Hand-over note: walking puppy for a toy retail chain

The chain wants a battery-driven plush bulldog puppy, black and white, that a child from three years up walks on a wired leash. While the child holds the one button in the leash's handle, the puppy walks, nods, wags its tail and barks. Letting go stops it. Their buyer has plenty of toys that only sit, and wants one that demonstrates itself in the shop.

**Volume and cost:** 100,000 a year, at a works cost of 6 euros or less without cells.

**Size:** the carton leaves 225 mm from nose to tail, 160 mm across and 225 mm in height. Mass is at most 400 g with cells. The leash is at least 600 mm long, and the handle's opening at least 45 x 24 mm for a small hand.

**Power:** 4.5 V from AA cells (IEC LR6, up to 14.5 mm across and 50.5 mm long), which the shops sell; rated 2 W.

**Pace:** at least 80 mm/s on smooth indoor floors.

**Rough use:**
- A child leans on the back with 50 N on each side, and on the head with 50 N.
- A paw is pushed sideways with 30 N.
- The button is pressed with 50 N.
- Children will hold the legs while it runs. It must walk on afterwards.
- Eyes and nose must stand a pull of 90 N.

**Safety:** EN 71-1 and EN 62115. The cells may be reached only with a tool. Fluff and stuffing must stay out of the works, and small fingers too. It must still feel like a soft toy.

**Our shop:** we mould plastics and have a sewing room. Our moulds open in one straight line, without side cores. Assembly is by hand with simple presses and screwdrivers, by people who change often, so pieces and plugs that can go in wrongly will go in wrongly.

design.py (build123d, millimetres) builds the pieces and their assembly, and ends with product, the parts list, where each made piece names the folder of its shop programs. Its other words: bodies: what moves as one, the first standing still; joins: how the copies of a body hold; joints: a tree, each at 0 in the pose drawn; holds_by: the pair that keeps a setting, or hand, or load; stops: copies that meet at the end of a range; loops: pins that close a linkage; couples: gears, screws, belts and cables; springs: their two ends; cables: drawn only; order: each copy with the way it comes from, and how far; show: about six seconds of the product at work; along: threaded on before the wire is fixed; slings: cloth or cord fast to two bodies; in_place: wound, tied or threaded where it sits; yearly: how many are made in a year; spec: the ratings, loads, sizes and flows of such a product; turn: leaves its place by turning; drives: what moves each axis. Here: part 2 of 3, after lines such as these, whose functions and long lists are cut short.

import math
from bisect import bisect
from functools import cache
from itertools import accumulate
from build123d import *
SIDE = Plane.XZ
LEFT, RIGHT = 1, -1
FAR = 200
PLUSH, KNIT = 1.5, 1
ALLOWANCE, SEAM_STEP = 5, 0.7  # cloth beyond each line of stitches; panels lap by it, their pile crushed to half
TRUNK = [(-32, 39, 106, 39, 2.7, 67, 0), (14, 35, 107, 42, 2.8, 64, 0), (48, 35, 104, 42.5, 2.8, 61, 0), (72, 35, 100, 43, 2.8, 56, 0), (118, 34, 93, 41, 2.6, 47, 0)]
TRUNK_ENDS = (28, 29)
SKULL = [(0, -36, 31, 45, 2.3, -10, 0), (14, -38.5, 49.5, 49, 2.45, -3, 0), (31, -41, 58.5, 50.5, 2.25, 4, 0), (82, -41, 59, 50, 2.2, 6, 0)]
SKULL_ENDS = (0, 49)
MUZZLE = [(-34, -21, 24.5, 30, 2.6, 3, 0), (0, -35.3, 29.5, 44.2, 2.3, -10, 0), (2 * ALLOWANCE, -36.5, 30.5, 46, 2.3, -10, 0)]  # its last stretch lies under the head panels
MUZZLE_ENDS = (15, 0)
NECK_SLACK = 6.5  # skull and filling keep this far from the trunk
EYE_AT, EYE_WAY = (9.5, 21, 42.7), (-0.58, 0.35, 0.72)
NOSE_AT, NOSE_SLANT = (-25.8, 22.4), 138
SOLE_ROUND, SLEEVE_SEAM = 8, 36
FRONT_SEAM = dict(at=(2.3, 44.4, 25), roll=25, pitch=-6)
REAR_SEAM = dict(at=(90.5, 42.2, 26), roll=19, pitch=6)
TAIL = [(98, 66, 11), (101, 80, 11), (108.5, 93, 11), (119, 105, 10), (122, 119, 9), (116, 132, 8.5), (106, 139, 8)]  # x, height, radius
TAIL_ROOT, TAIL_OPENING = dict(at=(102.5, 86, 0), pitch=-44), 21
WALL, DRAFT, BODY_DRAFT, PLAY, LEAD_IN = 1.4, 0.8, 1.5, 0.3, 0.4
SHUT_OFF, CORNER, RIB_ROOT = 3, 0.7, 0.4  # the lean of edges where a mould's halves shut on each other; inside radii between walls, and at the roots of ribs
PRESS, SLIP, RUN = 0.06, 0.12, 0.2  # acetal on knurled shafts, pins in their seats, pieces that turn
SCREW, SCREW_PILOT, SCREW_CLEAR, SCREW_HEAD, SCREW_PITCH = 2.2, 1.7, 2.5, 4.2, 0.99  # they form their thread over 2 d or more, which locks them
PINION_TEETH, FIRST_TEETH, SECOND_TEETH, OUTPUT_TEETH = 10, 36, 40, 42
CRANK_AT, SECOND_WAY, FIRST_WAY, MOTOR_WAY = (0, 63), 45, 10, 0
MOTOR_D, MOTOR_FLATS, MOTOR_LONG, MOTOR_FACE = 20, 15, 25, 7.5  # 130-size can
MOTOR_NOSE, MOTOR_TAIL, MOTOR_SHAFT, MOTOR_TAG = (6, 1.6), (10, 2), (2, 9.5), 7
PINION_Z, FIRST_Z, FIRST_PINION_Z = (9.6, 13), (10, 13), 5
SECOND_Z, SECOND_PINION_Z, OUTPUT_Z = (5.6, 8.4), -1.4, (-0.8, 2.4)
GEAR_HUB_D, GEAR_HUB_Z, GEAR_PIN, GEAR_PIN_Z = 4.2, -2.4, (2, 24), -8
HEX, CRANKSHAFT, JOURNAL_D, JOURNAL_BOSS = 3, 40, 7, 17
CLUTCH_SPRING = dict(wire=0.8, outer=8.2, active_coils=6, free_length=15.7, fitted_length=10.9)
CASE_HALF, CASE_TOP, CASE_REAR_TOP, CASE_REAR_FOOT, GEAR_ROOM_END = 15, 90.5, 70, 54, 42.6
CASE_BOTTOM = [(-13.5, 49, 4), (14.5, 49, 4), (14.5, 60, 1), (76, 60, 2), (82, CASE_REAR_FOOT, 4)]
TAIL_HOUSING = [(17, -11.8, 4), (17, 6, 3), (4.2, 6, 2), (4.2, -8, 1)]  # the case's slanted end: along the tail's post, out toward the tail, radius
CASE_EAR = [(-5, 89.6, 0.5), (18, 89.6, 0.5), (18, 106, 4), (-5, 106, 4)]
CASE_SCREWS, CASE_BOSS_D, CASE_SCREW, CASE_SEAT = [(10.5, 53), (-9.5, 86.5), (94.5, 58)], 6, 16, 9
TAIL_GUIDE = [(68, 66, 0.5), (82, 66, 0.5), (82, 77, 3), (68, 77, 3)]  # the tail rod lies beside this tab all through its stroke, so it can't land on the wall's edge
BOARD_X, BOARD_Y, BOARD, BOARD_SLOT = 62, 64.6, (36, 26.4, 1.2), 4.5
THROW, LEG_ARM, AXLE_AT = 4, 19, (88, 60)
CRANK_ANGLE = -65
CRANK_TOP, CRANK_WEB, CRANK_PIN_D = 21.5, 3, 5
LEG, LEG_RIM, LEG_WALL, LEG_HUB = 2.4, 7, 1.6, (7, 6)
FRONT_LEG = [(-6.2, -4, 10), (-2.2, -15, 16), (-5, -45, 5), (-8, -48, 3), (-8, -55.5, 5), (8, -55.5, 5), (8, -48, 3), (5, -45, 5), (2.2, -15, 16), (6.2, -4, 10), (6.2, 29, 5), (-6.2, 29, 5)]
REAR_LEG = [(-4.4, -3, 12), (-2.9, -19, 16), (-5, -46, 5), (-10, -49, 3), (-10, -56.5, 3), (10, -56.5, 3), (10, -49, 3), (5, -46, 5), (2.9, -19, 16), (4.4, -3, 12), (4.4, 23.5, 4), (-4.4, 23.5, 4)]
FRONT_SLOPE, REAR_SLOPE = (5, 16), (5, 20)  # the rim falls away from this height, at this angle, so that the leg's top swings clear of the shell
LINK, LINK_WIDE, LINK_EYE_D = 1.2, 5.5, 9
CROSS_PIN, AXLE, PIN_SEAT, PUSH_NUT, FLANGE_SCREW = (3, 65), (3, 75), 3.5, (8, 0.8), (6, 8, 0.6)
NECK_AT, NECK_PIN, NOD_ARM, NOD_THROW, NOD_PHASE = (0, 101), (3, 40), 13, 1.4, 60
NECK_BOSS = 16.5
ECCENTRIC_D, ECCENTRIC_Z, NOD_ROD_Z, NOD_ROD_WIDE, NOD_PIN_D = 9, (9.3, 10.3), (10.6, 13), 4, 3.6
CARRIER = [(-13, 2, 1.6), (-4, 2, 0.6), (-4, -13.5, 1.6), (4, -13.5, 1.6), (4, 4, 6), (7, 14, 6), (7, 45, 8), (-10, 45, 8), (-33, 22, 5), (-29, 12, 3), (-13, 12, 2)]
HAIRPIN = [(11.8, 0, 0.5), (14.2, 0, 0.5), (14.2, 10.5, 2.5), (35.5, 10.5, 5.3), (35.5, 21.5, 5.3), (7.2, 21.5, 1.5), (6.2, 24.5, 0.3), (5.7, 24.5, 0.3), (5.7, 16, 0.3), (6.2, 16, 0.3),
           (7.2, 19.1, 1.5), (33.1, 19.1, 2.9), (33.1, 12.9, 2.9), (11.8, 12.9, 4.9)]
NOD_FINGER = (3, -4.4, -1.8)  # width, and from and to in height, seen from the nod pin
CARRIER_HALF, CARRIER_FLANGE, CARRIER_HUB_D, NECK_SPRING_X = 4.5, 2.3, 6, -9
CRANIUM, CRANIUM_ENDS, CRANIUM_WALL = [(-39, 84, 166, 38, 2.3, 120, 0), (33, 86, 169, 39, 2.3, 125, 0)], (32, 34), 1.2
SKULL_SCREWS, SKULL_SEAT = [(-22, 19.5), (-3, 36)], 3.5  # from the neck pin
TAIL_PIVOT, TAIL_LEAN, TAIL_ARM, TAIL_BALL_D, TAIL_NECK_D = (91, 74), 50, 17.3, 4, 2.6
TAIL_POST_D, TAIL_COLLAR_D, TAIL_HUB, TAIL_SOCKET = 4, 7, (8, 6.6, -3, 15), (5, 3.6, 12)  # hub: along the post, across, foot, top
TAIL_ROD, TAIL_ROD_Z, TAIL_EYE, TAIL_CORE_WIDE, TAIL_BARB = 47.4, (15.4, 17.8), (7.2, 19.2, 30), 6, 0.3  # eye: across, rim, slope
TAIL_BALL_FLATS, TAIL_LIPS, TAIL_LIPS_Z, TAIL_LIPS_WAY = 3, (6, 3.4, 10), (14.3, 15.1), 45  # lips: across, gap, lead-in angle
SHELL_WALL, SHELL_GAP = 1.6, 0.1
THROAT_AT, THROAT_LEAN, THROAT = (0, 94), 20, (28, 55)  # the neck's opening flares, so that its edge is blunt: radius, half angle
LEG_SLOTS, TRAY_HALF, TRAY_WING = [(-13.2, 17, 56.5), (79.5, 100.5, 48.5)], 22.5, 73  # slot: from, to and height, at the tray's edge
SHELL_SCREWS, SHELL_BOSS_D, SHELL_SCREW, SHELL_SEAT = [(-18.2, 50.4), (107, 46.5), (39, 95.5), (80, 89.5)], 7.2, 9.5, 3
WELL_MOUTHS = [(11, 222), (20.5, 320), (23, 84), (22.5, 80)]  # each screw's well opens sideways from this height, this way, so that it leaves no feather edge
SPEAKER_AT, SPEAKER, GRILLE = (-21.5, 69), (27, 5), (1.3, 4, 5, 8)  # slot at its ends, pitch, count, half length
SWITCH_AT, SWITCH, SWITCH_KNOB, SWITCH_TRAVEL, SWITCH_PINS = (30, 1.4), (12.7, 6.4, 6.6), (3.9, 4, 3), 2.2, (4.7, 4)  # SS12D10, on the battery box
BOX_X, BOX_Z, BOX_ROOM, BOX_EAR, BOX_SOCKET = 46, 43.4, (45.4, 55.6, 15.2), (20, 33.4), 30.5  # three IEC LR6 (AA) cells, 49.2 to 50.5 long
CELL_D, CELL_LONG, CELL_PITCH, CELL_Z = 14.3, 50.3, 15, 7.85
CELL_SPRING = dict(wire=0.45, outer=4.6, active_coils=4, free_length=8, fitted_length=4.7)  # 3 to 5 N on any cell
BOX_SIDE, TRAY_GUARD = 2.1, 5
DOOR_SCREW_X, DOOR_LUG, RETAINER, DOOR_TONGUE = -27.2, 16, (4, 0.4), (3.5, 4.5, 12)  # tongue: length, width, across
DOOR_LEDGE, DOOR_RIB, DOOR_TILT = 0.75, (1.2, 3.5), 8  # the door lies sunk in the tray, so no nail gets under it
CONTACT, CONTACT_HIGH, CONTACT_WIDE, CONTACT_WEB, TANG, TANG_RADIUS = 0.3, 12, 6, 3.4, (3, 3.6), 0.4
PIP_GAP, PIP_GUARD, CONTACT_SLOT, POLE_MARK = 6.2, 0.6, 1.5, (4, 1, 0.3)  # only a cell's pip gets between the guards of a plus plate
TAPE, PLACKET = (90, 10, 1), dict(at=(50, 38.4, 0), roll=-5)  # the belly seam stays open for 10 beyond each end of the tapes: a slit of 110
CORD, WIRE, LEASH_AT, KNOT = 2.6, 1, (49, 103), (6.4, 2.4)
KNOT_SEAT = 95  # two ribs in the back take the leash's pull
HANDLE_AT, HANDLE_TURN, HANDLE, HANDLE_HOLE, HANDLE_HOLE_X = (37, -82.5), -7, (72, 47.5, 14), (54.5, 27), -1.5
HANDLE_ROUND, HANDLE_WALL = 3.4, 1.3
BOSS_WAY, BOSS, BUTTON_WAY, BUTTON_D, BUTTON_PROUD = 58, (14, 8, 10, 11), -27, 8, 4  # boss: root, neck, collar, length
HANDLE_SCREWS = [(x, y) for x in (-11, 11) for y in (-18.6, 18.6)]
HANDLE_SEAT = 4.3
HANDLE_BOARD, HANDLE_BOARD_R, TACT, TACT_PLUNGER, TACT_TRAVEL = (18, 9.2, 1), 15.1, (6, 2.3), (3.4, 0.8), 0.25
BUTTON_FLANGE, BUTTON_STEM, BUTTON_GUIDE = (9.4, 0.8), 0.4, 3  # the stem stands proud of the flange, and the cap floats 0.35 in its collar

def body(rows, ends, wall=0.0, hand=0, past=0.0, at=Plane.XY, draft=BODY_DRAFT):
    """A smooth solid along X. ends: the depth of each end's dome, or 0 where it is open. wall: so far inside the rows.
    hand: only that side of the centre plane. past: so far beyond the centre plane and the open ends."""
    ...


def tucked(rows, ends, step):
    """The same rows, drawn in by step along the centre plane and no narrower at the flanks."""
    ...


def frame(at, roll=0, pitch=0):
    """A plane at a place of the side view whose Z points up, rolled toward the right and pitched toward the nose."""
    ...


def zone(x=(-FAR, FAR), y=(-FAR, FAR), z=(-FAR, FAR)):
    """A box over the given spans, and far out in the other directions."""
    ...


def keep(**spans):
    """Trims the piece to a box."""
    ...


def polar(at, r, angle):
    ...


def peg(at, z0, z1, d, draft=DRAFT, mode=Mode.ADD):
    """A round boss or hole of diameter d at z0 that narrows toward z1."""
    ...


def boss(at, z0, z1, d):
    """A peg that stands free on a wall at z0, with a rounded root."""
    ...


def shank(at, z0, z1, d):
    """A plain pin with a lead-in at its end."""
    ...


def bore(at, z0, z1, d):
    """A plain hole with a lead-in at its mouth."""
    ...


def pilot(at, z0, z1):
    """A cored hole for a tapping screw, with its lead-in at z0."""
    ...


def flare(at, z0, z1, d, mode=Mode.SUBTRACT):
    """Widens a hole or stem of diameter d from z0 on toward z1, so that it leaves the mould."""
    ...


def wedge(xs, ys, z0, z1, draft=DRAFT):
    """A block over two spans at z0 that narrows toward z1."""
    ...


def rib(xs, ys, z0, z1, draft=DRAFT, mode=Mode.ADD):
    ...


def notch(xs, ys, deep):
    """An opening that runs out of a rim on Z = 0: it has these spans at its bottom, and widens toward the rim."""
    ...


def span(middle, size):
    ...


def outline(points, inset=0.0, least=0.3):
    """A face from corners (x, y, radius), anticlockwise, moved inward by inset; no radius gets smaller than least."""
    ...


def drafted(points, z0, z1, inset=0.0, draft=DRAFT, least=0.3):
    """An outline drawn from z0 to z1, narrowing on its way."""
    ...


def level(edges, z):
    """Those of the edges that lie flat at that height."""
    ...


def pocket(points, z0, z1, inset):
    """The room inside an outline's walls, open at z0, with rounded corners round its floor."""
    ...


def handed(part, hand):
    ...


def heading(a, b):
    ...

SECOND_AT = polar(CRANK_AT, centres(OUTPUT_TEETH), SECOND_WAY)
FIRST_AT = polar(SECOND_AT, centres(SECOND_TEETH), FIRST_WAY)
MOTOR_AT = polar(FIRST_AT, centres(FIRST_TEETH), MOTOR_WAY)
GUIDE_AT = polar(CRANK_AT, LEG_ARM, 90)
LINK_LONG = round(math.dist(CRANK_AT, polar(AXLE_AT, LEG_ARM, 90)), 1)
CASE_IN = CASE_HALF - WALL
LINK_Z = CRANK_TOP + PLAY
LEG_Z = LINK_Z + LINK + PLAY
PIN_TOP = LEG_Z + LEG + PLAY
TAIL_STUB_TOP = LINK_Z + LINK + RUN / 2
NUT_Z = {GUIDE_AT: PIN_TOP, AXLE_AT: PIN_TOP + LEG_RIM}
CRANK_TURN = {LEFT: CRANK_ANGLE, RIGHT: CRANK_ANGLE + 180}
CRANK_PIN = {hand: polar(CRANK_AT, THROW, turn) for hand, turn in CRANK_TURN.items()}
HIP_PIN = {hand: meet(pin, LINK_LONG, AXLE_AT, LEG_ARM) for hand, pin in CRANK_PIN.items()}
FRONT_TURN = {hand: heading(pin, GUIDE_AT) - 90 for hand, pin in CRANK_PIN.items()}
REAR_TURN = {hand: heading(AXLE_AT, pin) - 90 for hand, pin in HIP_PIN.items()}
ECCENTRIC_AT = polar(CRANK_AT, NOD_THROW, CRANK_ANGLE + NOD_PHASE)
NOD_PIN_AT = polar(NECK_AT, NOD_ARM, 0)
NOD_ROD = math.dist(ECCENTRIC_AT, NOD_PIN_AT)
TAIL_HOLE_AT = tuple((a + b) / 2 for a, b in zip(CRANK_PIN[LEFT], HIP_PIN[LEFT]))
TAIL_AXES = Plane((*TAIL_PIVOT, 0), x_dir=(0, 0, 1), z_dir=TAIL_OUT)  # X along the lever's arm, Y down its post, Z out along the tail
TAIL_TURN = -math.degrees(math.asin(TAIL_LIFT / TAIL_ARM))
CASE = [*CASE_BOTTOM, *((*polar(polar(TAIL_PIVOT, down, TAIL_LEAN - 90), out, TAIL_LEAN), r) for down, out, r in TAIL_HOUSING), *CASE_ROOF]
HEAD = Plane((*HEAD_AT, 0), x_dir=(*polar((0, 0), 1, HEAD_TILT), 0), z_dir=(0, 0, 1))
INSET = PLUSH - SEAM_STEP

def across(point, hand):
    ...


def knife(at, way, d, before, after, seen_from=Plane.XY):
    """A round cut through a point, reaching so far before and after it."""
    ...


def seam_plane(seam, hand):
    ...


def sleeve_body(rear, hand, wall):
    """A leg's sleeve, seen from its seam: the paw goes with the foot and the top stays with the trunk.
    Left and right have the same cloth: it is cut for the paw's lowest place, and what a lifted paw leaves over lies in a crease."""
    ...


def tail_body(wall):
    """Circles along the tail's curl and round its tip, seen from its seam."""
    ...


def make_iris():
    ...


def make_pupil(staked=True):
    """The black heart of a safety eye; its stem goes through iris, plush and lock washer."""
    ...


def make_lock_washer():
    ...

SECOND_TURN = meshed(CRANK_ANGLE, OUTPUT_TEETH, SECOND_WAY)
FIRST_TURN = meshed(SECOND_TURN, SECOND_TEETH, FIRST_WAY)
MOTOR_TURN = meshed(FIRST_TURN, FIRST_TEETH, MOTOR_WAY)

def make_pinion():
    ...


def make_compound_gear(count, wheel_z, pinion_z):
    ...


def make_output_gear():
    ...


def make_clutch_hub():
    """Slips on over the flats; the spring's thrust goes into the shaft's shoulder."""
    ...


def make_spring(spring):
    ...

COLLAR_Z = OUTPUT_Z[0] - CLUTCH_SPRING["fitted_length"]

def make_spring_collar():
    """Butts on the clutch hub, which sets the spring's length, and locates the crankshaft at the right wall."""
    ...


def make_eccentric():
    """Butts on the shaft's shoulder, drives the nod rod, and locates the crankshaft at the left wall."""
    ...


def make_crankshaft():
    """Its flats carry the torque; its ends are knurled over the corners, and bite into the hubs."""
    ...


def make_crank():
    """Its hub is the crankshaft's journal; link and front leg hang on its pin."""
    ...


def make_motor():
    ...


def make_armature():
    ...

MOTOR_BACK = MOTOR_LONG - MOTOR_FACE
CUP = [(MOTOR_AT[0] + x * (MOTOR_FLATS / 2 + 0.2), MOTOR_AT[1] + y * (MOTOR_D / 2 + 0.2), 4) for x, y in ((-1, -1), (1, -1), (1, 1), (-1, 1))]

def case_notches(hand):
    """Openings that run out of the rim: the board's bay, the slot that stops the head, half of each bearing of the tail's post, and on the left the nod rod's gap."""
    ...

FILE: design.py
def make_case(hand):
    """Half of the gear case. It runs on aft as the chassis for board, rear axle and tail."""
    with BuildPart() as case:
        add(drafted(CASE, 0, CASE_HALF))
        add(pocket(CASE, 0, CASE_IN, WALL), mode=Mode.SUBTRACT)
        rib((GEAR_ROOM_END - WALL - 0.3, GEAR_ROOM_END), (CASE[2][1] + 0.6, CASE_REAR_TOP), CASE_IN, 0)
        # the ear for the neck pin, on a foot that leans out
        add(Solid.extrude(outline(CASE_EAR).moved(Pos(0, 0, CASE_IN)), (0, 0, WALL)))
        rib((CASE_EAR[0][0] - 1.6, CASE_EAR[1][0] + 1.6), (CASE_TOP - 1, CASE_TOP + 0.4), CASE_HALF, 0)
        fillet(level(case.edges(Select.LAST), CASE_IN).sort_by(SortBy.LENGTH)[-1], CORNER)
        boss(NECK_AT, CASE_HALF, NECK_BOSS, CASE_BOSS_D + 1)
        add(case_notches(hand), mode=Mode.SUBTRACT)
        if hand == RIGHT:
            add(drafted(CUP, CASE_HALF, MOTOR_BACK + WALL, -WALL))
            add(drafted(CUP, CASE_IN - CORNER, MOTOR_BACK + 0.1), mode=Mode.SUBTRACT)
        # a prop behind the slide switch takes the finger's push
        prop = BOX_X + SWITCH_AT[0] + SWITCH[2] / 2 - 0.2
        rib((prop - WALL - 0.2, prop), (BOX_Z + SWITCH_AT[1] + SWITCH[1] + 0.05, CASE_BOTTOM[3][1] - 1.8), 0, SWITCH[0] / 2 - PLAY, 0.6)
        for at, top in ((GUIDE_AT, LEG_Z - PLAY), (AXLE_AT, LEG_Z - LEG_HUB[1] - PLAY)):
            boss(at, CASE_HALF, top, CASE_BOSS_D + 1)
            bore(at, top, CASE_IN, CROSS_PIN[0] + SLIP)
        flare(GUIDE_AT, LEG_Z - PLAY - PIN_SEAT, CASE_IN, CROSS_PIN[0] + SLIP)
        bore(NECK_AT, NECK_BOSS, CASE_IN, NECK_PIN[0] + SLIP)
        # the crank's bearing, greased: 3 N at 44 mm/s
        boss(CRANK_AT, CASE_HALF, JOURNAL_BOSS, JOURNAL_D + 2 * WALL + 0.8)
        bore(CRANK_AT, JOURNAL_BOSS, CASE_IN, JOURNAL_D + RUN)
        for at in CASE_SCREWS:
            peg(at, CASE_IN, 0, CASE_BOSS_D + 0.4)
            if hand == LEFT:
                peg(at, CASE_IN, CASE_SEAT - WALL, CASE_BOSS_D + 1.2)
                peg(at, CASE_HALF, CASE_SEAT, SCREW_HEAD + 0.5, mode=Mode.SUBTRACT)
                flare(at, CASE_SEAT, 0, SCREW_CLEAR)
                bore(at, 0, 1.2, SCREW_HEAD + SLIP)
            else:
                shank(at, 0, -1, SCREW_HEAD)
                pilot(at, -1, CASE_SCREW - CASE_SEAT + 1)
                peg(at, CASE_HALF, CASE_SCREW - CASE_SEAT + 1 + WALL, CASE_BOSS_D - 2.4, mode=Mode.SUBTRACT)
        # the board drops into its bay and slides forward on a ledge, into a slot
        front = BOARD_X - BOARD[0] / 2
        rib((front - WALL, front + BOARD[0] + BOARD_SLOT), (BOARD_Y - WALL, BOARD_Y), CASE_IN, CASE_IN - 1.8, 0)
        rib((front - WALL, front + BOARD_SLOT), (BOARD_Y, BOARD_Y + BOARD[2] + WALL), CASE_IN, CASE_IN - 1.8, 0)
        rib((front, front + BOARD[0]), (BOARD_Y, BOARD_Y + BOARD[2] + RUN), 0, CASE_IN, 0, Mode.SUBTRACT)
        # half of the neck spring's peg
        add(Solid.make_cylinder(1.9, 2.5, Plane((NECK_SPRING_X, CASE_TOP - 0.5, 0), x_dir=(-1, 0, 0), z_dir=(0, 1, 0)), 180))
        # the motor lies between ribs, its face on their steps; the aft one takes the pinion's thrust
        for y0, y1 in ((CASE[2][1] + 0.6, MOTOR_AT[1] - 5), (MOTOR_AT[1] + 5, CASE_TOP - 0.6)):
            rib(span(MOTOR_AT[0], WALL + 0.2), (y0, y1), CASE_IN, 0)
        rib((MOTOR_AT[0] + 5, GEAR_ROOM_END - 0.6), span(MOTOR_AT[1], WALL + 0.2), CASE_IN, 0)
        if hand == RIGHT:
            rib((FIRST_AT[0], MOTOR_AT[0] - 5), span(MOTOR_AT[1], WALL + 0.2), CASE_IN, PLAY - GEAR_HUB_Z)
        deep = MOTOR_FACE if hand == LEFT else CASE_IN
        rib(span(MOTOR_AT[0], MOTOR_FLATS + SLIP + deep / 50), span(MOTOR_AT[1], MOTOR_D + SLIP + deep / 50), 0, deep, 0.6, Mode.SUBTRACT)
        if hand == LEFT:
            add(Solid.extrude(outline(TAIL_GUIDE).moved(Pos(0, 0, CASE_IN)), (0, 0, WALL)))
            peg(MOTOR_AT, CASE_IN, CASE_HALF, MOTOR_SHAFT[0] + 1, 0, Mode.SUBTRACT)
            # the gears' hubs run against a pad and a post, which keep their rims off the wall
            peg(FIRST_AT, CASE_IN, FIRST_Z[1] + PLAY, GEAR_HUB_D + 0.4)
            boss(SECOND_AT, CASE_IN, SECOND_Z[1] + PLAY, GEAR_HUB_D + 0.1)
            for at, wheel_z in ((FIRST_AT, FIRST_Z), (SECOND_AT, SECOND_Z)):
                peg(at, CASE_HALF, GEAR_PIN_Z + GEAR_PIN[1] + 1.1, GEAR_HUB_D + 0.4)
                bore(at, wheel_z[1] + PLAY, GEAR_PIN_Z + GEAR_PIN[1], GEAR_PIN[0] + 0.05)
            flare(SECOND_AT, FIRST_Z[1], SECOND_Z[1], GEAR_PIN[0] + 0.05)
        else:
            with BuildSketch(Plane.XY.offset(MOTOR_BACK)):
                with Locations(MOTOR_AT):
                    Circle(MOTOR_TAIL[0] / 2 + 0.1)
                    RectangleRounded(4.5, 2 * MOTOR_TAG + 3, 1)
            extrude(amount=WALL, mode=Mode.SUBTRACT)
            for at in (FIRST_AT, SECOND_AT):
                peg(at, CASE_IN, PLAY - GEAR_HUB_Z, GEAR_HUB_D + 0.2)
                bore(at, PLAY - GEAR_HUB_Z, PLAY - GEAR_HUB_Z + LEAD_IN, GEAR_PIN[0] + 0.13)
                peg(at, PLAY - GEAR_HUB_Z, 0.2 - GEAR_PIN_Z, GEAR_PIN[0] + 0.13, 0.55, Mode.SUBTRACT)
                peg(at, CASE_HALF, WALL - GEAR_PIN_Z, GEAR_PIN[0], mode=Mode.SUBTRACT)
    return handed(case.part, hand)


# ---- Legs and links
def make_leg(rear):
    """A channel, open toward the outside, that hangs on the crank pin or the rear axle."""
    shape, (start, slope), top = REAR_LEG if rear else FRONT_LEG, REAR_SLOPE if rear else FRONT_SLOPE, LEG + LEG_RIM
    with BuildPart() as leg:
        add(drafted(shape, 0, top))
        add(drafted(shape, top, LEG, LEG_WALL - 0.05), mode=Mode.SUBTRACT)
        with Locations(Pos(0, start, top) * Rot(-slope, 0, 0)):
            Box(FAR, FAR, top, align=(Align.CENTER, Align.MIN, Align.MIN), mode=Mode.SUBTRACT)
        if rear:
            d, inward = LEG_HUB
            peg((0, 0), 0, top, d + 0.3)
            peg((0, 0), 0, -inward, d)
            bore((0, 0), -inward, top, AXLE[0] + RUN)
            flare((0, 0), 0, top, AXLE[0] + RUN)
            flare((0, 0), 0, -inward, AXLE[0] + RUN)
            peg((0, LEG_ARM), 0, CRANK_TOP - LEG_Z, CRANK_PIN_D, 0.6)
            peg((0, LEG_ARM), LEG, LEG + 2.5, SCREW_HEAD + 0.4)
            pilot((0, LEG_ARM), CRANK_TOP - LEG_Z, LEG + 2.5)
        else:
            bore((0, 0), 0, LEG, CRANK_PIN_D + RUN)
            with BuildSketch():
                with Locations((0, LEG_ARM)):
                    SlotCenterToCenter(2 * (THROW + 2 * PLAY), CROSS_PIN[0] + RUN, rotation=90)
            extrude(amount=LEG, mode=Mode.SUBTRACT)
    return leg.part


def make_side_link():
    """Eyes for crank and hip, and one between them for the tail rod."""
    with BuildPart() as link:
        with BuildSketch() as flat:
            Rectangle(LINK_LONG, LINK_WIDE)
            with GridLocations(LINK_LONG / 2, 0, 3, 1):
                Circle(LINK_EYE_D / 2)
            fillet([v for v in flat.vertices() if abs(abs(v.Y) - LINK_WIDE / 2) < 0.01], 3)
            with GridLocations(LINK_LONG / 2, 0, 3, 1):
                Circle((CRANK_PIN_D + PLAY) / 2, mode=Mode.SUBTRACT)
        extrude(amount=LINK)
    return link.part


def make_nod_rod():
    with BuildPart() as rod:
        with BuildSketch() as flat:
            Rectangle(NOD_ROD, NOD_ROD_WIDE, align=(Align.MIN, Align.CENTER))
            Circle(ECCENTRIC_D / 2 + 2)
            with Locations((NOD_ROD, 0)):
                Circle(NOD_PIN_D / 2 + 1.8)
            fillet([v for v in flat.vertices() if abs(abs(v.Y) - NOD_ROD_WIDE / 2) < 0.01], 2)
        extrude(amount=NOD_ROD_Z[1] - NOD_ROD_Z[0])
        for x, d in ((0, ECCENTRIC_D), (NOD_ROD, NOD_PIN_D)):
            bore((x, 0), 0, NOD_ROD_Z[1] - NOD_ROD_Z[0], d + 0.2)
    return rod.part


def make_head_carrier():
    """An I-section paddle that carries the skull and rocks on the neck pin. Its tongue hangs in a slot of the case, and its hairpin carries the nod pin."""
    with BuildPart() as carrier:
        for hand in (LEFT, RIGHT):
            add([drafted(CARRIER, 0, hand * CARRIER_HALF), drafted(HAIRPIN, 0, hand * CARRIER_HALF)])
            add(pocket(CARRIER, hand * CARRIER_HALF, hand * WALL / 2, CARRIER_FLANGE), mode=Mode.SUBTRACT)
            peg((0, 0), 0, hand * (CASE_IN - PLAY), CARRIER_HUB_D)
        for top in (NOD_ROD_Z[0] - PLAY, -CARRIER_HALF):
            peg((NOD_ARM, 0), 0, top, CARRIER_HUB_D + 0.6)
        shank((NOD_ARM, 0), NOD_ROD_Z[0] - PLAY, CASE_IN - PLAY, NOD_PIN_D)
        # a finger runs against the right neck ear, so that the hairpin can't twist the nod pin out of its rod
        rib(span(NOD_ARM, NOD_FINGER[0]), NOD_FINGER[1:], 0, PLAY - CASE_IN)
        peg((NOD_ARM, 0), -CARRIER_HALF, NOD_ROD_Z[0] - PLAY - WALL, CARRIER_HUB_D / 2, mode=Mode.SUBTRACT)
        add(Solid.make_cylinder(1.9, 2.5, Plane((NECK_SPRING_X, CARRIER[0][1] + 0.5, 0), z_dir=(0, -1, 0))))
        bore((0, 0), CASE_IN - PLAY, -CASE_IN, NECK_PIN[0] + RUN)
        for hand in (LEFT, RIGHT):
            flare((0, 0), hand * 2.5, hand * CASE_IN, NECK_PIN[0] + RUN)
        for at in SKULL_SCREWS:
            peg(at, -WALL, WALL, SCREW_HEAD + SLIP, 0, Mode.SUBTRACT)
    return carrier.part


SKULL_BOSSES = [(NECK_AT[0] + x, NECK_AT[1] + y) for x, y in SKULL_SCREWS]


def skull_body(wall, past=0):
    return body(CRANIUM, CRANIUM_ENDS, wall, LEFT, past)


def skull_notches():
    """The rim follows the trunk, and the hairpin's bend stands out at the nape."""
    return [body(TRUNK, TRUNK_ENDS, -NECK_SLACK), notch((NOD_ARM, 2 * HAIRPIN[3][0]), (NECK_AT[1], NECK_AT[1] + HAIRPIN[6][1]), CARRIER_HALF + 1)]


def make_skull(hand):
    """Two bosses of each half clamp the carrier's web; the right ones have spigots that go through it. Ribs tie them to crown, face and nape."""
    web, out, thick = WALL / 2, CRANIUM[1][3], CRANIUM_WALL + 0.4
    with BuildPart() as bosses:
        for x, y in SKULL_BOSSES:
            peg((x, y), out, web, SHELL_BOSS_D + 0.6)
            rib(span(x, thick), (y, FAR), out, CARRIER_HALF + PLAY, 0.55)
        for (x, y), end, edge in zip(SKULL_BOSSES, (-FAR, FAR), (CARRIER_HALF + PLAY, out / 3)):
            rib(sorted((x, end)), span(y, thick), out, edge, 0.55)
        fillet([e for e in bosses.edges() if e.geom_type not in (GeomType.LINE, GeomType.CIRCLE) and any(math.dist(tuple(e @ 0.5)[:2], at) < SHELL_BOSS_D for at in SKULL_BOSSES)], 1)
        add(skull_body(CRANIUM_WALL / 2), mode=Mode.INTERSECT)
    with BuildPart() as skull:
        add(skull_body(0))
        add(skull_body(CRANIUM_WALL, 1), mode=Mode.SUBTRACT)
        add(bosses.part)
        fillet([e for face in skull.faces() for wire in face.inner_wires() for e in wire.edges()], RIB_ROOT)
        add([*skull_notches(), *screw_wells(hand, SKULL_BOSSES, SKULL_SEAT)], mode=Mode.SUBTRACT)
        for at in SKULL_BOSSES:
            if hand == LEFT:
                peg(at, web, SKULL_SEAT, SCREW_CLEAR, 0, Mode.SUBTRACT)
                bore(at, web, web + 1.2, SCREW_HEAD + SLIP)
            else:
                shank(at, web, -web - 1, SCREW_HEAD)
                pilot(at, -web - 1, SHELL_SCREW)
    return handed(skull.part, hand)


def make_tail_lever():
    """A socket for the tail along Z, the post along Y and a ball-ended arm along X. Hub and collar lie on either side of the case's wall."""
    along, wide, foot, top = TAIL_HUB
    with BuildPart() as lever:
        for end in (foot, top):
            rib(span(0, wide), span(0, along), 0, end, 0.6)
        for d, start, end in ((TAIL_POST_D, 0, TAIL_HOUSING[0][0]), (TAIL_COLLAR_D, TAIL_HOUSING[2][0] + WALL + PLAY + 0.1, TAIL_HOUSING[2][0] + 2 * WALL + PLAY)):
            add(Solid.make_cylinder(d / 2, end - start, Plane((0, start, 0), z_dir=(0, 1, 0))))
        add(Solid.make_cone(TAIL_POST_D / 2 + 0.3, TAIL_NECK_D / 2, TAIL_ARM - 1, Plane.YZ))
        flat = math.degrees(math.asin(TAIL_BALL_FLATS / TAIL_BALL_D))
        with Locations((TAIL_ARM, 0)):
            Sphere(TAIL_BALL_D / 2, -flat, flat)
        rib(span(0, TAIL_SOCKET[1]), span(0, TAIL_SOCKET[0]), top, foot + WALL, 0.6, Mode.SUBTRACT)
    return lever.part


def make_tail_core():
    """A soft blade; its barbed tang is pressed into the lever."""
    wide, thick, long = TAIL_SOCKET
    shoulder = polar(TAIL_PIVOT, TAIL_HUB[3], TAIL_LEAN)
    with BuildPart() as core:
        with BuildSketch():
            with BuildLine():
                curl = Spline(polar(shoulder, 2, TAIL_LEAN), *[(x, high) for x, high, r in TAIL[2:]])
            trace(line_width=TAIL_CORE_WIDE)
            with Locations(curl @ 1):
                Circle(TAIL_CORE_WIDE / 2 + 1)
            with Locations(Pos(*shoulder) * Rot(0, 0, TAIL_LEAN - 90)):
                RectangleRounded(TAIL_HUB[0], 4, 1, align=(Align.CENTER, Align.MIN))
                Rectangle(wide, long, align=(Align.CENTER, Align.MAX))
                with Locations(*[(0, -k * long / 3) for k in (1, 2)]):
                    Trapezoid(wide + 2 * TAIL_BARB, 2, 75, rotation=180)
        extrude(amount=thick / 2, both=True)
    return core.part


def make_tail_rod():
    """Its stub turns in the left link, under a flange screw; the lever's ball turns and slides in its eye, behind two lips. The eye's rim slopes, to pass the hip's screw."""
    back, face = TAIL_ROD_Z
    d, rim, slope = TAIL_EYE
    (lips_d, gap, lead), (mouth, seat) = TAIL_LIPS, TAIL_LIPS_Z
    with BuildPart() as rod:
        with BuildSketch(Plane.XY.offset(back)) as flat:
            Rectangle(TAIL_ROD, NOD_ROD_WIDE, align=(Align.MIN, Align.CENTER))
            with Locations((0, 0), (TAIL_ROD, 0)):
                Circle(d / 2 + 0.1)
            fillet([v for v in flat.vertices() if abs(abs(v.Y) - NOD_ROD_WIDE / 2) < 0.01], 2)
        extrude(amount=face - back)
        peg((0, 0), face, LINK_Z - RUN / 2, d)
        peg((0, 0), LINK_Z - RUN / 2, TAIL_STUB_TOP, CRANK_PIN_D, 0.6)
        pilot((0, 0), TAIL_STUB_TOP, back)
        peg((TAIL_ROD, 0), face, rim, d, slope)
        peg((TAIL_ROD, 0), back, mouth, lips_d)
        peg((TAIL_ROD, 0), seat, rim, TAIL_BALL_D + RUN, 0, Mode.SUBTRACT)
        add(wedge(span(0, d), span(0, gap), seat, mouth, -lead).moved(Pos(TAIL_ROD, 0) * Rot(0, 0, TAIL_LIPS_WAY)), mode=Mode.SUBTRACT)
    return rod.part


# ---- Body shells
SHELL_OUT = PLUSH + SHELL_GAP
EAR_Y, FLOOR = BOX_Z + BOX_ROOM[2], BOX_Z - WALL
BOX_HALF = BOX_ROOM[1] / 2 + BOX_SIDE


@cache
def shell_body(wall, past=0):
    """The trunk's shape with a flat floor, so far inside the shell's outside."""
    floor = wedge((-FAR, FAR), (FLOOR + wall * WALL / SHELL_WALL, FAR), -2, FAR, 0.6)
    return body(tucked(TRUNK, TRUNK_ENDS, SEAM_STEP), TRUNK_ENDS, SHELL_OUT + wall, LEFT, past) & floor


def shell_notches():
    """Openings that run out of the rim: neck, tail, leash, grille, the legs' slots and the room for the battery box."""
    front, rear = LEG_SLOTS
    tail = frame(**TAIL_ROOT)
    cuts = [knife(tail.origin, tail.z_dir, TAIL_OPENING + 5, 8, 50), knife((*LEASH_AT, 0), (0, -1, 0), CORD + 0.4, 20, 6)]
    slot, pitch, count, reach = GRILLE
    flared = (TRAY_HALF + 1) * math.tan(math.radians(SHUT_OFF))
    r, more = THROAT[0], 10 * math.tan(math.radians(THROAT[1]))
    throat = Plane((*THROAT_AT, 0), x_dir=(0, 0, -1), z_dir=(*polar((0, 0), 1, 90 + THROAT_LEAN), 0))
    return [Solid.make_cone(r - more / 2, r + more * 4.5, 50, throat.offset(-5)),
            *(Solid.make_cylinder(d / 2, depth, Plane(start, z_dir=way)) for start, way, d, depth in cuts),
            *(notch((TRUNK[0][0] - 4, SPEAKER_AT[0] - 3.5), span(SPEAKER_AT[1] + pitch * (k - (count - 1) / 2), slot), reach) for k in range(count)),
            *(drafted([(x0, 0, 3), (x1, 0, 3), (x1, high, 3), (x0, high, 3)], -1, 50, -flared, SHUT_OFF) for x0, x1, high in LEG_SLOTS),
            notch((front[1] - 1, TRAY_WING + RUN), (0, BOX_Z + 2.6), BOX_HALF + PLAY), notch((TRAY_WING - 1, rear[0] + 1), (0, BOX_Z + 1.7), TRAY_HALF + PLAY)]


def screw_wells(hand, places=SHELL_SCREWS, seat=SHELL_SEAT):
    floor = seat if hand == LEFT else SHELL_SCREW - 1
    return [Solid.make_cone(SCREW_HEAD / 2 + 0.2, SCREW_HEAD / 2 + 0.6, 35, Plane((*at, floor))) for at in places]


def shell_wells(hand):
    mouths = [wedge((0, SHELL_BOSS_D), span(0, SCREW_HEAD), floor, floor + 14, -DRAFT).moved(Pos(*at) * Rot(0, 0, way)) for at, (floor, way) in zip(SHELL_SCREWS, WELL_MOUTHS)]
    return screw_wells(hand) + mouths


def make_shell(hand):
    x, y = SPEAKER_AT
    out = 42
    with BuildPart() as fittings:
        for at, z in NUT_Z.items():
            mouth = z + PUSH_NUT[1] + PLAY
            peg(at, out, mouth, CASE_BOSS_D + 1)
            peg(at, mouth, out, CROSS_PIN[0] + RUN, 0.6, Mode.SUBTRACT)
            bore(at, mouth, mouth + LEAD_IN, CROSS_PIN[0] + RUN)
        for way in (1, -1):
            rib(span(LEASH_AT[0] + way * (CORD + WALL + 0.8) / 2, WALL + 0.6), (KNOT_SEAT, LEASH_AT[1] + 2), out - 14, 0, 0.6)
        for at in SHELL_SCREWS:
            peg(at, out, 0, SHELL_BOSS_D + 1)
            rib(span(at[0], WALL + 0.3), (at[1], at[1] + math.copysign(12, at[1] - CRANK_AT[1])), out / 2, 0, 0.6)
        # a socket for the battery box's ear
        rib(span(BOX_X, BOX_EAR[0] + 3), span(EAR_Y + WALL / 2, 2 * WALL + 1.6), out, BOX_SOCKET)
        rib(span(BOX_X, BOX_EAR[0] + 0.3), span(EAR_Y + WALL / 2, WALL + 0.3), BOX_SOCKET, out, 0.6, Mode.SUBTRACT)
        # the speaker lies in a saddle, between two fingers
        rib(span(x + SPEAKER[1] / 2, WALL + 0.4), span(y, SPEAKER[0] - 5), out - 10, 6, 0.6)
        add(Solid.make_cylinder(SPEAKER[0] / 2 + 0.1, SPEAKER[1], Plane((x, y, 0), z_dir=(1, 0, 0))), mode=Mode.SUBTRACT)
        for at in (x - 0.9, x + SPEAKER[1] + 0.9):
            rib(span(at, WALL + 0.6), span(y, 8), out - 5, SPEAKER[0] / 2 - 3, 0.6)
        add(shell_body(WALL / 2), mode=Mode.INTERSECT)
    with BuildPart() as shell:
        add(shell_body(0))
        add(shell_body(SHELL_WALL, 1), mode=Mode.SUBTRACT)
        add(fittings.part)
        add([*shell_notches(), *shell_wells(hand)], mode=Mode.SUBTRACT)
        for at in SHELL_SCREWS:
            if hand == LEFT:
                peg(at, 0, SHELL_SEAT, SCREW_CLEAR, 0, Mode.SUBTRACT)
                bore(at, 0, 1.2, SCREW_HEAD + SLIP)
            else:
                shank(at, 0, -1, SCREW_HEAD)
                pilot(at, -1, SHELL_SCREW)
    return handed(shell.part, hand)


# ---- Battery box, drawn upright with its open side on Z = 0 and the cells along Y
BOX_TOP = BOX_ROOM[2] + WALL
CONTACT_WALL = BOX_ROOM[1] / 2
CONTACTS = {"Bridge contact": [(-CELL_PITCH / 2, LEFT), (CELL_PITCH / 2, RIGHT)], "End contact": [(CELL_PITCH / 2, LEFT), (-CELL_PITCH / 2, RIGHT)]}
PLUS_POLES = [(-CELL_PITCH, LEFT), (0, RIGHT), (CELL_PITCH, LEFT)]


def from_wall(hand, near, far):
    """A span along Y, measured inward from a contact's wall."""
    return -hand * (CONTACT_WALL - near), -hand * (CONTACT_WALL - far)


def plate_pockets():
    """What the mould forms through the roof at each plus plate: its room between the guards, and a window over them. All sides slant, the plate's seat least."""
    foot, top = BOX_ROOM[2] - CONTACT_HIGH - RUN, BOX_ROOM[2] - CONTACT_WEB - PLAY
    return [wedge(span(x, wide), from_wall(hand, -1, CONTACT_SLOT), z, BOX_TOP + 1, -SHUT_OFF) & wedge(span(x, FAR), from_wall(hand, 0, FAR), z, BOX_TOP + 1, -0.6)
            for x, hand in PLUS_POLES for wide, z in ((PIP_GAP, foot), (PIP_GAP + 2 * WALL + 0.2, top))]


def door_outline(more=0.0):
    with BuildSketch() as flat:
        RectangleRounded(BOX_ROOM[0] + 2 * (DOOR_LEDGE + more), BOX_ROOM[1] + 2 * (DOOR_LEDGE + more), 1 + more)
        with Locations((DOOR_SCREW_X + 2, 0)):
            RectangleRounded(11 + 2 * more, DOOR_LUG + 2 * more, 3.5 + more)
    return flat.sketch


def tongue_slots():
    return [wedge(span(BOX_ROOM[0] / 2, 2 * WALL + 0.5), span(way * DOOR_TONGUE[2], DOOR_TONGUE[1] + 2 * PLAY), -WALL, WALL + RUN) for way in (1, -1)]

def make_battery_box():
    long, wide, deep = BOX_ROOM
    x, floor = SWITCH_AT
    front, wing, rear = (at - BOX_X for at in (LEG_SLOTS[0][0] + RUN, LEG_SLOTS[0][1] + RUN, LEG_SLOTS[1][1] - RUN))
    tip = TRAY_HALF * math.tan(math.radians(SHUT_OFF))
    with BuildPart() as box:
        rib(span(0, long + 2 * WALL + 0.2), span(0, 2 * BOX_HALF), 0, BOX_TOP, 0.6)
        # the ears that the shells hold, on cheeks that lean out
        rib(span(0, BOX_EAR[0] + 4), span(0, 2 * BOX_HALF + 0.5), BOX_TOP, 0, 0.6)
        with BuildSketch(Plane.XY.offset(deep)):
            RectangleRounded(BOX_EAR[0], 2 * BOX_EAR[1], 2)
        extrude(amount=WALL)
        fillet(level(box.edges(), deep).group_by(SortBy.LENGTH)[-1], RIB_ROOT)
        # the tray runs on between the legs, with a guard along each slot; its ends follow the shells' slanted edges
        with BuildSketch():
            Polygon((front, TRAY_HALF), (front - tip, 0), (front, -TRAY_HALF), (rear, -TRAY_HALF), (rear + tip, 0), (rear, TRAY_HALF), align=None)
        extrude(amount=-WALL)
        rib((wing, TRAY_WING - BOX_X), span(0, 2 * BOX_HALF), 0, -WALL, 0)
        for way in (1, -1):
            rib((front + CORNER, rear - CORNER), (way * (TRAY_HALF - WALL), way * TRAY_HALF), 0, TRAY_GUARD)
        rib((DOOR_SCREW_X - 5.2, -long / 2), span(0, DOOR_LUG + 2 * WALL + 0.4), 0, WALL)
        # the switch's well, with a dimple for the finger under it
        rib((long / 2 + 0.6, x + SWITCH[2] / 2 + WALL + 0.2), span(0, SWITCH[0] + 2 * WALL + 0.4), 0, SWITCH[1] + floor)
        # all that stands on the tray has a rounded root, but for the seats of the door's tongues
        fillet([e for e in level(box.edges(), 0) if e.length > 2 * WALL and front + WALL < e.center().X < rear - WALL and abs(e.center().Y) < TRAY_HALF - WALL / 2], CORNER)
        for way in (1, -1):
            rib((long / 2 + WALL, x), span(way * DOOR_TONGUE[2], DOOR_TONGUE[1] + 2 * PLAY), 0, WALL, -DRAFT, Mode.SUBTRACT)
        peg((DOOR_SCREW_X, 0), 0, SHELL_SCREW - 1, CASE_BOSS_D - 1)
        rib((DOOR_SCREW_X, -long / 2 - 0.6), span(0, WALL + 0.3), 0, SHELL_SCREW - 2)
        rib(span(x, SWITCH[2] + RUN), span(0, SWITCH[0] + RUN), floor, SWITCH[1] + floor, -DRAFT, Mode.SUBTRACT)
        rib(span(x, SWITCH_KNOB[2] + 0.8), span(0, SWITCH_KNOB[0] + SWITCH_TRAVEL + 1), floor, 0, 0, Mode.SUBTRACT)
        rib(span(x, SWITCH[2]), span(0, SWITCH[0]), 0, -WALL, 0, Mode.SUBTRACT)
        # the bay, rounded but where the contacts lie under its roof, and the door's seat
        bay = wedge(span(0, long), span(0, wide), deep, 0, -0.6)
        add(bay.fillet(CORNER, [e for e in bay.edges() if e.center().Z > 1 and abs(e.center().X) > 1]), mode=Mode.SUBTRACT)
        extrude(door_outline(RUN), -WALL, mode=Mode.SUBTRACT)
        add(tongue_slots(), mode=Mode.SUBTRACT)
        for k in (-1.5, -0.5, 0.5, 1.5):
            rib(span(k * CELL_PITCH, WALL), span(0, wide / 2), deep, deep - 3)
            fillet(level(box.edges(Select.LAST), deep).group_by(SortBy.LENGTH)[-1], RIB_ROOT)
        # at each plus plate two guards keep a reversed cell off, and a ramp between them lifts the pip onto the plate
        for at, hand in PLUS_POLES:
            rib(span(at, PIP_GAP + 2 * WALL), from_wall(hand, -1, CONTACT + PIP_GUARD + 0.04), deep - CONTACT_WEB - PLAY, 0, 0.55)
            rib(span(at, PIP_GAP), from_wall(hand, CONTACT + 0.05, CONTACT_SLOT), deep - CONTACT_HIGH, 0, 0, Mode.SUBTRACT)
            long_bar, bar, sunk = POLE_MARK
            for y, xs, ys in ((-hand, long_bar, bar), (-hand, bar, long_bar), (hand, long_bar, bar)):
                rib(span(at, xs), span(y * wide / 3, ys), deep, deep + sunk, 0, Mode.SUBTRACT)
        rib(span(0, long - 2 * CORNER), span(0, wide + 0.3), 0, 3, 20, Mode.SUBTRACT)
        add(plate_pockets(), mode=Mode.SUBTRACT)
        for at, hand in CONTACTS["Bridge contact"] + CONTACTS["End contact"]:
            rib(span(at, TANG[0] + PLAY), from_wall(hand, 0, CONTACT_SLOT), deep, BOX_TOP, 0, Mode.SUBTRACT)
        # a recess for the washer that keeps the screw in the door
        peg((DOOR_SCREW_X, 0), 0, RETAINER[1] + RUN, RETAINER[0] + RUN, 0, Mode.SUBTRACT)
        pilot((DOOR_SCREW_X, 0), RETAINER[1] + RUN, SHELL_SCREW)
    return box.part


def make_battery_door():
    """Two tongues hook over the tray; ribs across it stiffen the corners at the screw's end."""
    long, wide, deep = BOX_ROOM
    reach, tongue, aside = DOOR_TONGUE
    with BuildPart() as door:
        extrude(door_outline(), -WALL)
        for x in (PLAY + DOOR_RIB[0] / 2 - long / 2, -CELL_PITCH / 2):
            rib(span(x, DOOR_RIB[0]), span(0, wide - 3), 0, DOOR_RIB[1])
            fillet(level(door.edges(Select.LAST), 0), RIB_ROOT)
        for way in (1, -1):
            rib(span(0, long - 6), span(way * (wide / 2 - 8), 1), 0, 0.4, 0)
            rib((long / 2 - WALL - 0.5, long / 2 + DOOR_LEDGE + reach), span(way * aside, tongue), 0, WALL - 0.1, 0)
        peg((DOOR_SCREW_X, 0), 0, -WALL, SCREW_CLEAR, 0, Mode.SUBTRACT)
    return door.part


def make_contact(cells, folded=True):
    """A plate for each cell on the box's end wall, and a web under the roof; its tang goes through the roof and is folded down on it."""
    wide, reach = TANG
    root, outer = WALL - TANG_RADIUS, TANG_RADIUS + CONTACT
    with BuildPart() as contact:
        with BuildSketch():
            with Locations(*[((k - 0.5) * CELL_PITCH, 0) for k in range(cells)]):
                RectangleRounded(CONTACT_WIDE, CONTACT_HIGH, 1, align=(Align.CENTER, Align.MAX))
            with Locations((-CELL_PITCH / 2, 0)):
                Rectangle(CELL_PITCH if cells > 1 else CELL_PITCH / 2 + wide - 0.5, CONTACT_WEB, align=(Align.MIN, Align.MAX))
            Rectangle(wide, root if folded else root + math.pi / 2 * (outer - CONTACT / 2) + reach - outer, align=(Align.CENTER, Align.MIN))
        extrude(amount=CONTACT)
        if folded:
            revolve(contact.faces().sort_by(Axis.Y)[-1], Axis((0, root, outer), (1, 0, 0)), 90)
            rib(span(0, wide), (WALL, WALL + CONTACT), outer, reach, 0)
    return contact.part


# ---- Boards
def make_board(size):
    with BuildPart() as board:
        Box(*size, align=(Align.CENTER, Align.CENTER, Align.MIN))
    return board.part


# ---- Handle. It is drawn lying flat with its seam on Z = 0.
ARC_AT, ARC_R = ((HANDLE[0] - HANDLE[1]) / 2, 0), HANDLE[1] / 2
BUTTON_R = HANDLE_BOARD_R + HANDLE_BOARD[2] + TACT[1] + TACT_PLUNGER[1]


def radial(way, r=0):
    """A plane whose Z points out of the handle's end, and whose Y is up."""
    return Plane(polar(ARC_AT, r, way), x_dir=polar((0, 0), 1, way + 90), z_dir=polar((0, 0), 1, way))


def handle_ring(inset):
    with BuildPart() as ring:
        with BuildSketch():
            SlotOverall(HANDLE[0] - 2 * inset, HANDLE[1] - 2 * inset)
            with Locations((HANDLE_HOLE_X, 0)):
                SlotOverall(HANDLE_HOLE[0] + 2 * inset, HANDLE_HOLE[1] + 2 * inset, mode=Mode.SUBTRACT)
        extrude(amount=HANDLE[2] / 2 - inset, taper=1.5)
        fillet(ring.edges().group_by(Axis.Z)[-1], HANDLE_ROUND - inset)
    return ring.part


def cord_boss(inset):
    """Half of the flared boss with its collar, or of the hollow in it. The ring's wall runs on across the hollow, as the knot's seat."""
    root, neck, collar, long = BOSS
    if inset:
        points = [(CORD / 2 + 0.1, -3), (CORD / 2 + 0.1, 0.3), (root / 2 - 3.2, 0.3), (CORD / 2 + 1.2, long / 2), (CORD / 2 + 1.2, long - 2), (CORD / 2 + 0.1, long - 2), (CORD / 2 + 0.1, long + 1)]
    else:
        points = [(root / 2 - 1.4, -1), (root / 2 - 1.4, 0.5), (neck / 2, long - 3), (neck / 2, long - 2.4), (collar / 2, long - 2), (collar / 2, long - 0.6), (collar / 2 - 0.6, long)]
    half = Face(Wire.make_polygon([(0, 0, points[0][1]), *((r, 0, z) for r, z in points), (0, 0, points[-1][1])]))
    return radial(BOSS_WAY, ARC_R) * Solid.revolve(half, 180, Axis.Z)


def button_hole():
    return Solid.make_cylinder((BUTTON_D + RUN) / 2, 2 * BUTTON_GUIDE, radial(BUTTON_WAY, ARC_R - BUTTON_GUIDE - 0.5))


def make_handle_half(upper):
    roof = HANDLE[2] / 2 - HANDLE_WALL / 2
    with BuildPart() as fittings:
        for x, y in HANDLE_SCREWS:
            if upper:
                peg((x, y), roof, 0, SCREW_HEAD + 0.4)
            else:
                rib(span(x, SCREW_HEAD + 2.6), span(y, 12), roof, 0)
        for aside in (1, -1):
            add(wedge((HANDLE_BOARD_R - 4, HANDLE_BOARD_R + HANDLE_BOARD[2] + 1.3), span(aside * HANDLE_BOARD[0] / 2, 3), roof, 0).moved(Pos(*ARC_AT) * Rot(0, 0, BUTTON_WAY)))
        add(wedge((ARC_R - BUTTON_GUIDE - 0.08, ARC_R), span(0, BUTTON_D + 2 * HANDLE_WALL), roof, 0).moved(Pos(*ARC_AT) * Rot(0, 0, BUTTON_WAY)))  # the button's collar
        add(handle_ring(HANDLE_WALL / 2), mode=Mode.INTERSECT)
    with BuildPart() as half:
        add([handle_ring(0), cord_boss(0)])
        add([handle_ring(HANDLE_WALL), cord_boss(1)], mode=Mode.SUBTRACT)
        add(fittings.part)
        add(button_hole(), mode=Mode.SUBTRACT)
        slot = wedge(span(HANDLE_BOARD_R + HANDLE_BOARD[2] / 2, HANDLE_BOARD[2] + 0.2), span(0, HANDLE_BOARD[0] + 0.3), 0, HANDLE_BOARD[1] / 2 + 0.1, 0.6)
        add(slot.moved(Pos(*ARC_AT) * Rot(0, 0, BUTTON_WAY)), mode=Mode.SUBTRACT)
        for at in HANDLE_SCREWS:
            if upper:
                shank(at, 0, -1, SCREW_HEAD)
                pilot(at, -1, HANDLE[2] / 2 - 1.2)
            else:
                peg(at, HANDLE[2] / 2, HANDLE_SEAT, SCREW_HEAD + 0.4, mode=Mode.SUBTRACT)
                peg(at, 0, HANDLE_SEAT, SCREW_CLEAR, 0, Mode.SUBTRACT)
                bore(at, 0, 1.2, SCREW_HEAD + SLIP)
    return handed(half.part, LEFT if upper else RIGHT)


def make_button():
    long, (d, thick) = ARC_R + BUTTON_PROUD - BUTTON_R, BUTTON_FLANGE
    with BuildPart() as button:
        peg((0, 0), BUTTON_STEM, BUTTON_STEM + thick, d, 0)
        peg((0, 0), BUTTON_STEM + thick, long, BUTTON_D, 0.6)
        fillet(button.edges().sort_by(Axis.Z)[-1], 0.8)
        peg((0, 0), BUTTON_STEM, long - WALL, BUTTON_D - 2.4, mode=Mode.SUBTRACT)
        peg((0, 0), long - WALL, 0, 2.4)
    return button.part


# ---- Bought pieces
def make_screw(long, flange=None):
    """Pointed as ISO 7049, or blunt if it has a flange."""
    head, high, tip = (*flange, 0.5) if flange else (SCREW_HEAD, 0.85, 1.76)
    with BuildPart() as screw:
        peg((0, 0), 0, tip - long, SCREW, 0)
        peg((0, 0), tip - long, -long, SCREW, 27)
        peg((0, 0), 0, high, head, 0)
        peg((0, 0), high, 1.06, SCREW_HEAD, 0)
        peg((0, 0), 1.06, 1.83, SCREW_HEAD, 42)
        with Locations((0, 0, 1.83)):
            Box(2.2, 0.5, 1.8, mode=Mode.SUBTRACT)
            Box(0.5, 2.2, 1.8, mode=Mode.SUBTRACT)
    return screw.part


def make_pin(d, long):
    with BuildPart() as pin:
        Cylinder(d / 2, long, align=(Align.CENTER, Align.CENTER, Align.MIN))
        chamfer(pin.edges().filter_by(GeomType.CIRCLE), d / 10)
    return pin.part


def make_push_nut(d, high, shaft):
    with BuildPart() as nut:
        peg((0, 0), 0, high, d, 0)
        peg((0, 0), 0, high, shaft - PRESS / 2, 0, Mode.SUBTRACT)
    return nut.part


def make_cell():
    with BuildPart() as cell:
        peg((0, 0), 0, CELL_LONG - 1.2, CELL_D, 0)
        chamfer(cell.edges().filter_by(GeomType.CIRCLE), 0.4)
        peg((0, 0), CELL_LONG - 1.2, CELL_LONG, 5.1, 0)
    return cell.part


def make_speaker():
    d, deep = SPEAKER
    with BuildPart() as speaker:
        peg((0, 0), 0, deep, d, 0)
        peg((0, 0), 0, 1.5, d - 4, 78, Mode.SUBTRACT)
    return speaker.part


def make_switch():
    long, high, wide = SWITCH
    pitch, pin = SWITCH_PINS
    with BuildPart() as switch:
        rib(span(0, long), (0, high), -wide / 2, wide / 2, 0)
        rib(span(0, SWITCH_KNOB[0] + SWITCH_TRAVEL), (0, 1), *span(0, SWITCH_KNOB[2] + 0.1), 0, Mode.SUBTRACT)
        rib(span(0, 7 + SWITCH_TRAVEL), (0.6, 2.6), -2.5, 2.5, 0, Mode.SUBTRACT)
        for x in (-pitch, 0, pitch):
            rib(span(x, 0.6), (high, high + pin), -0.6, 0.6, 0)
    return switch.part


def make_switch_slider():
    long, high, wide = SWITCH_KNOB
    with BuildPart() as slider:
        rib(span(0, long), (-high, 1), *span(0, wide), 0)
        rib(span(0, 7), (0.6, 2.6), -2.45, 2.45, 0)
    return slider.part


def make_tact_switch():
    with BuildPart() as switch:
        rib(span(0, TACT[0]), span(0, TACT[0]), 0, TACT[1], 0)
        for y in (-2.25, 2.25):
            rib(span(0, TACT[0] + 3), span(y, 0.7), 0, 0.3, 0)
        peg((0, 0), TACT[1], 1, TACT_PLUNGER[0] + 0.1, 0, Mode.SUBTRACT)
        peg((0, 0), 1 - TACT_TRAVEL, 1.7, TACT_PLUNGER[0] + 1.1, 0, Mode.SUBTRACT)
    return switch.part


def make_tact_plunger():
    with BuildPart() as plunger:
        peg((0, 0), 1, TACT[1] + TACT_PLUNGER[1], TACT_PLUNGER[0], 0)
        peg((0, 0), 1, 1.7, TACT_PLUNGER[0] + 1, 0)
    return plunger.part


def make_ring(outer, thick):
    with BuildPart() as ring:
        Torus((outer - thick) / 2, thick / 2)
    return ring.part


def make_tape():
    with BuildPart() as tape:
        Box(*TAPE)
    return tape.part


def leg_place(rear, hand):
    at, turn = (AXLE_AT, REAR_TURN[hand]) if rear else (CRANK_PIN[hand], FRONT_TURN[hand])
    return Pos(*at, hand * LEG_Z) * Rot(0, 0, turn) * Rot(0, 90 - 90 * hand, 0)


def make_paw_filling(rear, hand):
    with BuildPart() as filling:
        add(sleeve_body(rear, hand, PLUSH).moved(seam_plane(REAR_SEAM if rear else FRONT_SEAM, hand).location))
        keep(y=(-FAR, SLEEVE_SEAM - 1))
        add(Solid.extrude(outline(REAR_LEG if rear else FRONT_LEG), (0, 0, LEG + LEG_RIM)).moved(leg_place(rear, hand)), mode=Mode.SUBTRACT)
    return filling.part


def make_head_filling():
    """Pads the skull, and fills the muzzle."""
    with BuildPart() as filling:
        add(body(MUZZLE, MUZZLE_ENDS, INSET + PLUSH) & zone(x=(-FAR, 0)))
        add(body(SKULL, SKULL_ENDS, PLUSH + SEAM_STEP))
        hairpin = zone((0, HAIRPIN[3][0] + 1), (0, HAIRPIN[6][1]), span(0, 2 * CARRIER_HALF + 2)).moved(Pos(*NECK_AT))
        for shape in (body(TRUNK, TRUNK_ENDS, -NECK_SLACK), body(CRANIUM, CRANIUM_ENDS), hairpin):
            add(shape.moved(HEAD.location.inverse()), mode=Mode.SUBTRACT)
    return filling.part


def make_tail_filling():
    with BuildPart() as filling:
        add(tail_body(PLUSH).moved(frame(**TAIL_ROOT).location))
        keep(y=(TAIL[2][1] + 6, FAR))
        add(make_tail_core(), mode=Mode.SUBTRACT)
    return filling.part


EYE_PLACES = [Plane(across(EYE_AT, hand), z_dir=across(EYE_WAY, hand)).location for hand in (LEFT, RIGHT)]
NOSE_PLACE = Plane((*NOSE_AT, 0), x_dir=(0, 0, 1), z_dir=(*polar((0, 0), 1, NOSE_SLANT), 0)).location
FACE_PLACES = [*EYE_PLACES, NOSE_PLACE]


# ---- Places
S = SIDE.location
ON_HEAD = S * HEAD.location
ON_BOX = Pos(BOX_X, 0, BOX_Z)
ON_SWITCH = ON_BOX * Pos(SWITCH_AT[0], 0, SWITCH_AT[1]) * Rot(0, 0, 90) * S
ON_BOARD = Pos(BOARD_X, 0, BOARD_Y)
ON_HANDLE = Pos(*HANDLE_AT, HANDLE[2] / 2) * Rot(0, 0, HANDLE_TURN)
ON_TAIL = S * TAIL_AXES.location * Rot(0, TAIL_TURN, 0)
WAGGED = ON_TAIL * TAIL_AXES.location.inverse()
ON_PLACKET = S * frame(**PLACKET).location
HANDS = (LEFT, RIGHT)
CELL_PLACES = [ON_BOX * Pos(k * CELL_PITCH, 0, CELL_Z) * Rot(0, 0, 180 * k) * Rot(-90, 0, 0) * Pos(0, 0, CONTACT - CONTACT_WALL) for k in (-1, 0, 1)]


def on(at, z=0, turn=0, hand=LEFT):
    """A place in the side view; for the right hand the piece is turned over."""
    return S * Pos(at[0], at[1], z * hand) * Rot(0, 0, turn) * Rot(90 - 90 * hand, 0, 0)


def spot(at, z=0):
    return [at[0], -z, at[1]]


def in_handle(r):
    return ON_HANDLE * radial(BUTTON_WAY, r).location


def contact_place(x, hand):
    return ON_BOX * Plane((x, -hand * CONTACT_WALL, BOX_ROOM[2]), x_dir=(-hand, 0, 0), z_dir=(0, hand, 0)).location


def link_place(hand):
    middle = [(a + b) / 2 for a, b in zip(CRANK_PIN[hand], HIP_PIN[hand])]
    return on(middle, LINK_Z, heading(CRANK_PIN[hand], HIP_PIN[hand]), hand)


if __name__ == "__main__":
    iris, pupil, washer, crank, link, cell = make_iris(), make_pupil(), make_lock_washer(), make_crank(), make_side_link(), make_cell()
    gear_pin, nut, knot = make_pin(*GEAR_PIN), make_push_nut(*PUSH_NUT, CROSS_PIN[0]), make_ring(KNOT[0], (KNOT[0] - CORD) / 2)
    long_screw, shell_screw, flange_screw = make_screw(CASE_SCREW), make_screw(SHELL_SCREW), make_screw(FLANGE_SCREW[0], FLANGE_SCREW[1:])
    bridge, end, cell_spring = make_contact(2), make_contact(1), make_spring(CELL_SPRING)
    front_leg, rear_leg = make_leg(False), make_leg(True)
    assembly = Compound(children=[
        S * make_case(LEFT),  # Left case-1
        S * make_case(RIGHT),  # Right case-1
        *[on(at, CASE_SEAT) * long_screw for at in CASE_SCREWS],  # Case screw
        on(MOTOR_AT, MOTOR_FACE) * make_motor(),  # Motor-1
        on(MOTOR_AT, MOTOR_FACE) * make_armature(),  # Armature-1
        on(MOTOR_AT, 0, MOTOR_TURN) * make_pinion(),  # Pinion-1
        on(FIRST_AT, 0, FIRST_TURN) * make_compound_gear(FIRST_TEETH, FIRST_Z, FIRST_PINION_Z),  # First gear-1
        on(SECOND_AT, 0, SECOND_TURN) * make_compound_gear(SECOND_TEETH, SECOND_Z, SECOND_PINION_Z),  # Second gear-1
        *[on(at, GEAR_PIN_Z) * gear_pin for at in (FIRST_AT, SECOND_AT)],  # Gear pin
        on(CRANK_AT, 0, CRANK_ANGLE) * make_crankshaft(),  # Crankshaft-1
        on(CRANK_AT, 0, CRANK_ANGLE) * make_output_gear(),  # Output gear-1
        on(CRANK_AT, 0, CRANK_ANGLE) * make_clutch_hub(),  # Clutch hub-1
        on(CRANK_AT, COLLAR_Z) * make_spring(CLUTCH_SPRING),  # Clutch spring-1
        on(CRANK_AT, 0, CRANK_ANGLE) * make_spring_collar(),  # Spring collar-1
        on(CRANK_AT, 0, CRANK_ANGLE + NOD_PHASE) * make_eccentric(),  # Eccentric-1
        *[on(CRANK_AT, 0, CRANK_TURN[hand], hand) * crank for hand in HANDS],  # Crank
        on(GUIDE_AT, -CROSS_PIN[1] / 2) * make_pin(*CROSS_PIN),  # Cross pin-1
        on(AXLE_AT, -AXLE[1] / 2) * make_pin(*AXLE),  # Rear axle-1
        *[S * leg_place(False, hand) * front_leg for hand in HANDS],  # Front leg
        *[S * leg_place(True, hand) * rear_leg for hand in HANDS],  # Rear leg
        *[link_place(hand) * link for hand in HANDS],  # Side link
        *[on(CRANK_PIN[hand], PIN_TOP, 0, hand) * flange_screw for hand in HANDS],  # Flange screw
        *[on(HIP_PIN[hand], -CRANK_TOP, 0, -hand) * flange_screw for hand in HANDS],  # Flange screw
        on(TAIL_HOLE_AT, TAIL_STUB_TOP) * flange_screw,  # Flange screw-5
        *[on(at, z, 0, hand) * nut for at, z in NUT_Z.items() for hand in HANDS],  # Push nut
        on(ECCENTRIC_AT, NOD_ROD_Z[0], heading(ECCENTRIC_AT, NOD_PIN_AT)) * make_nod_rod(),  # Nod rod-1
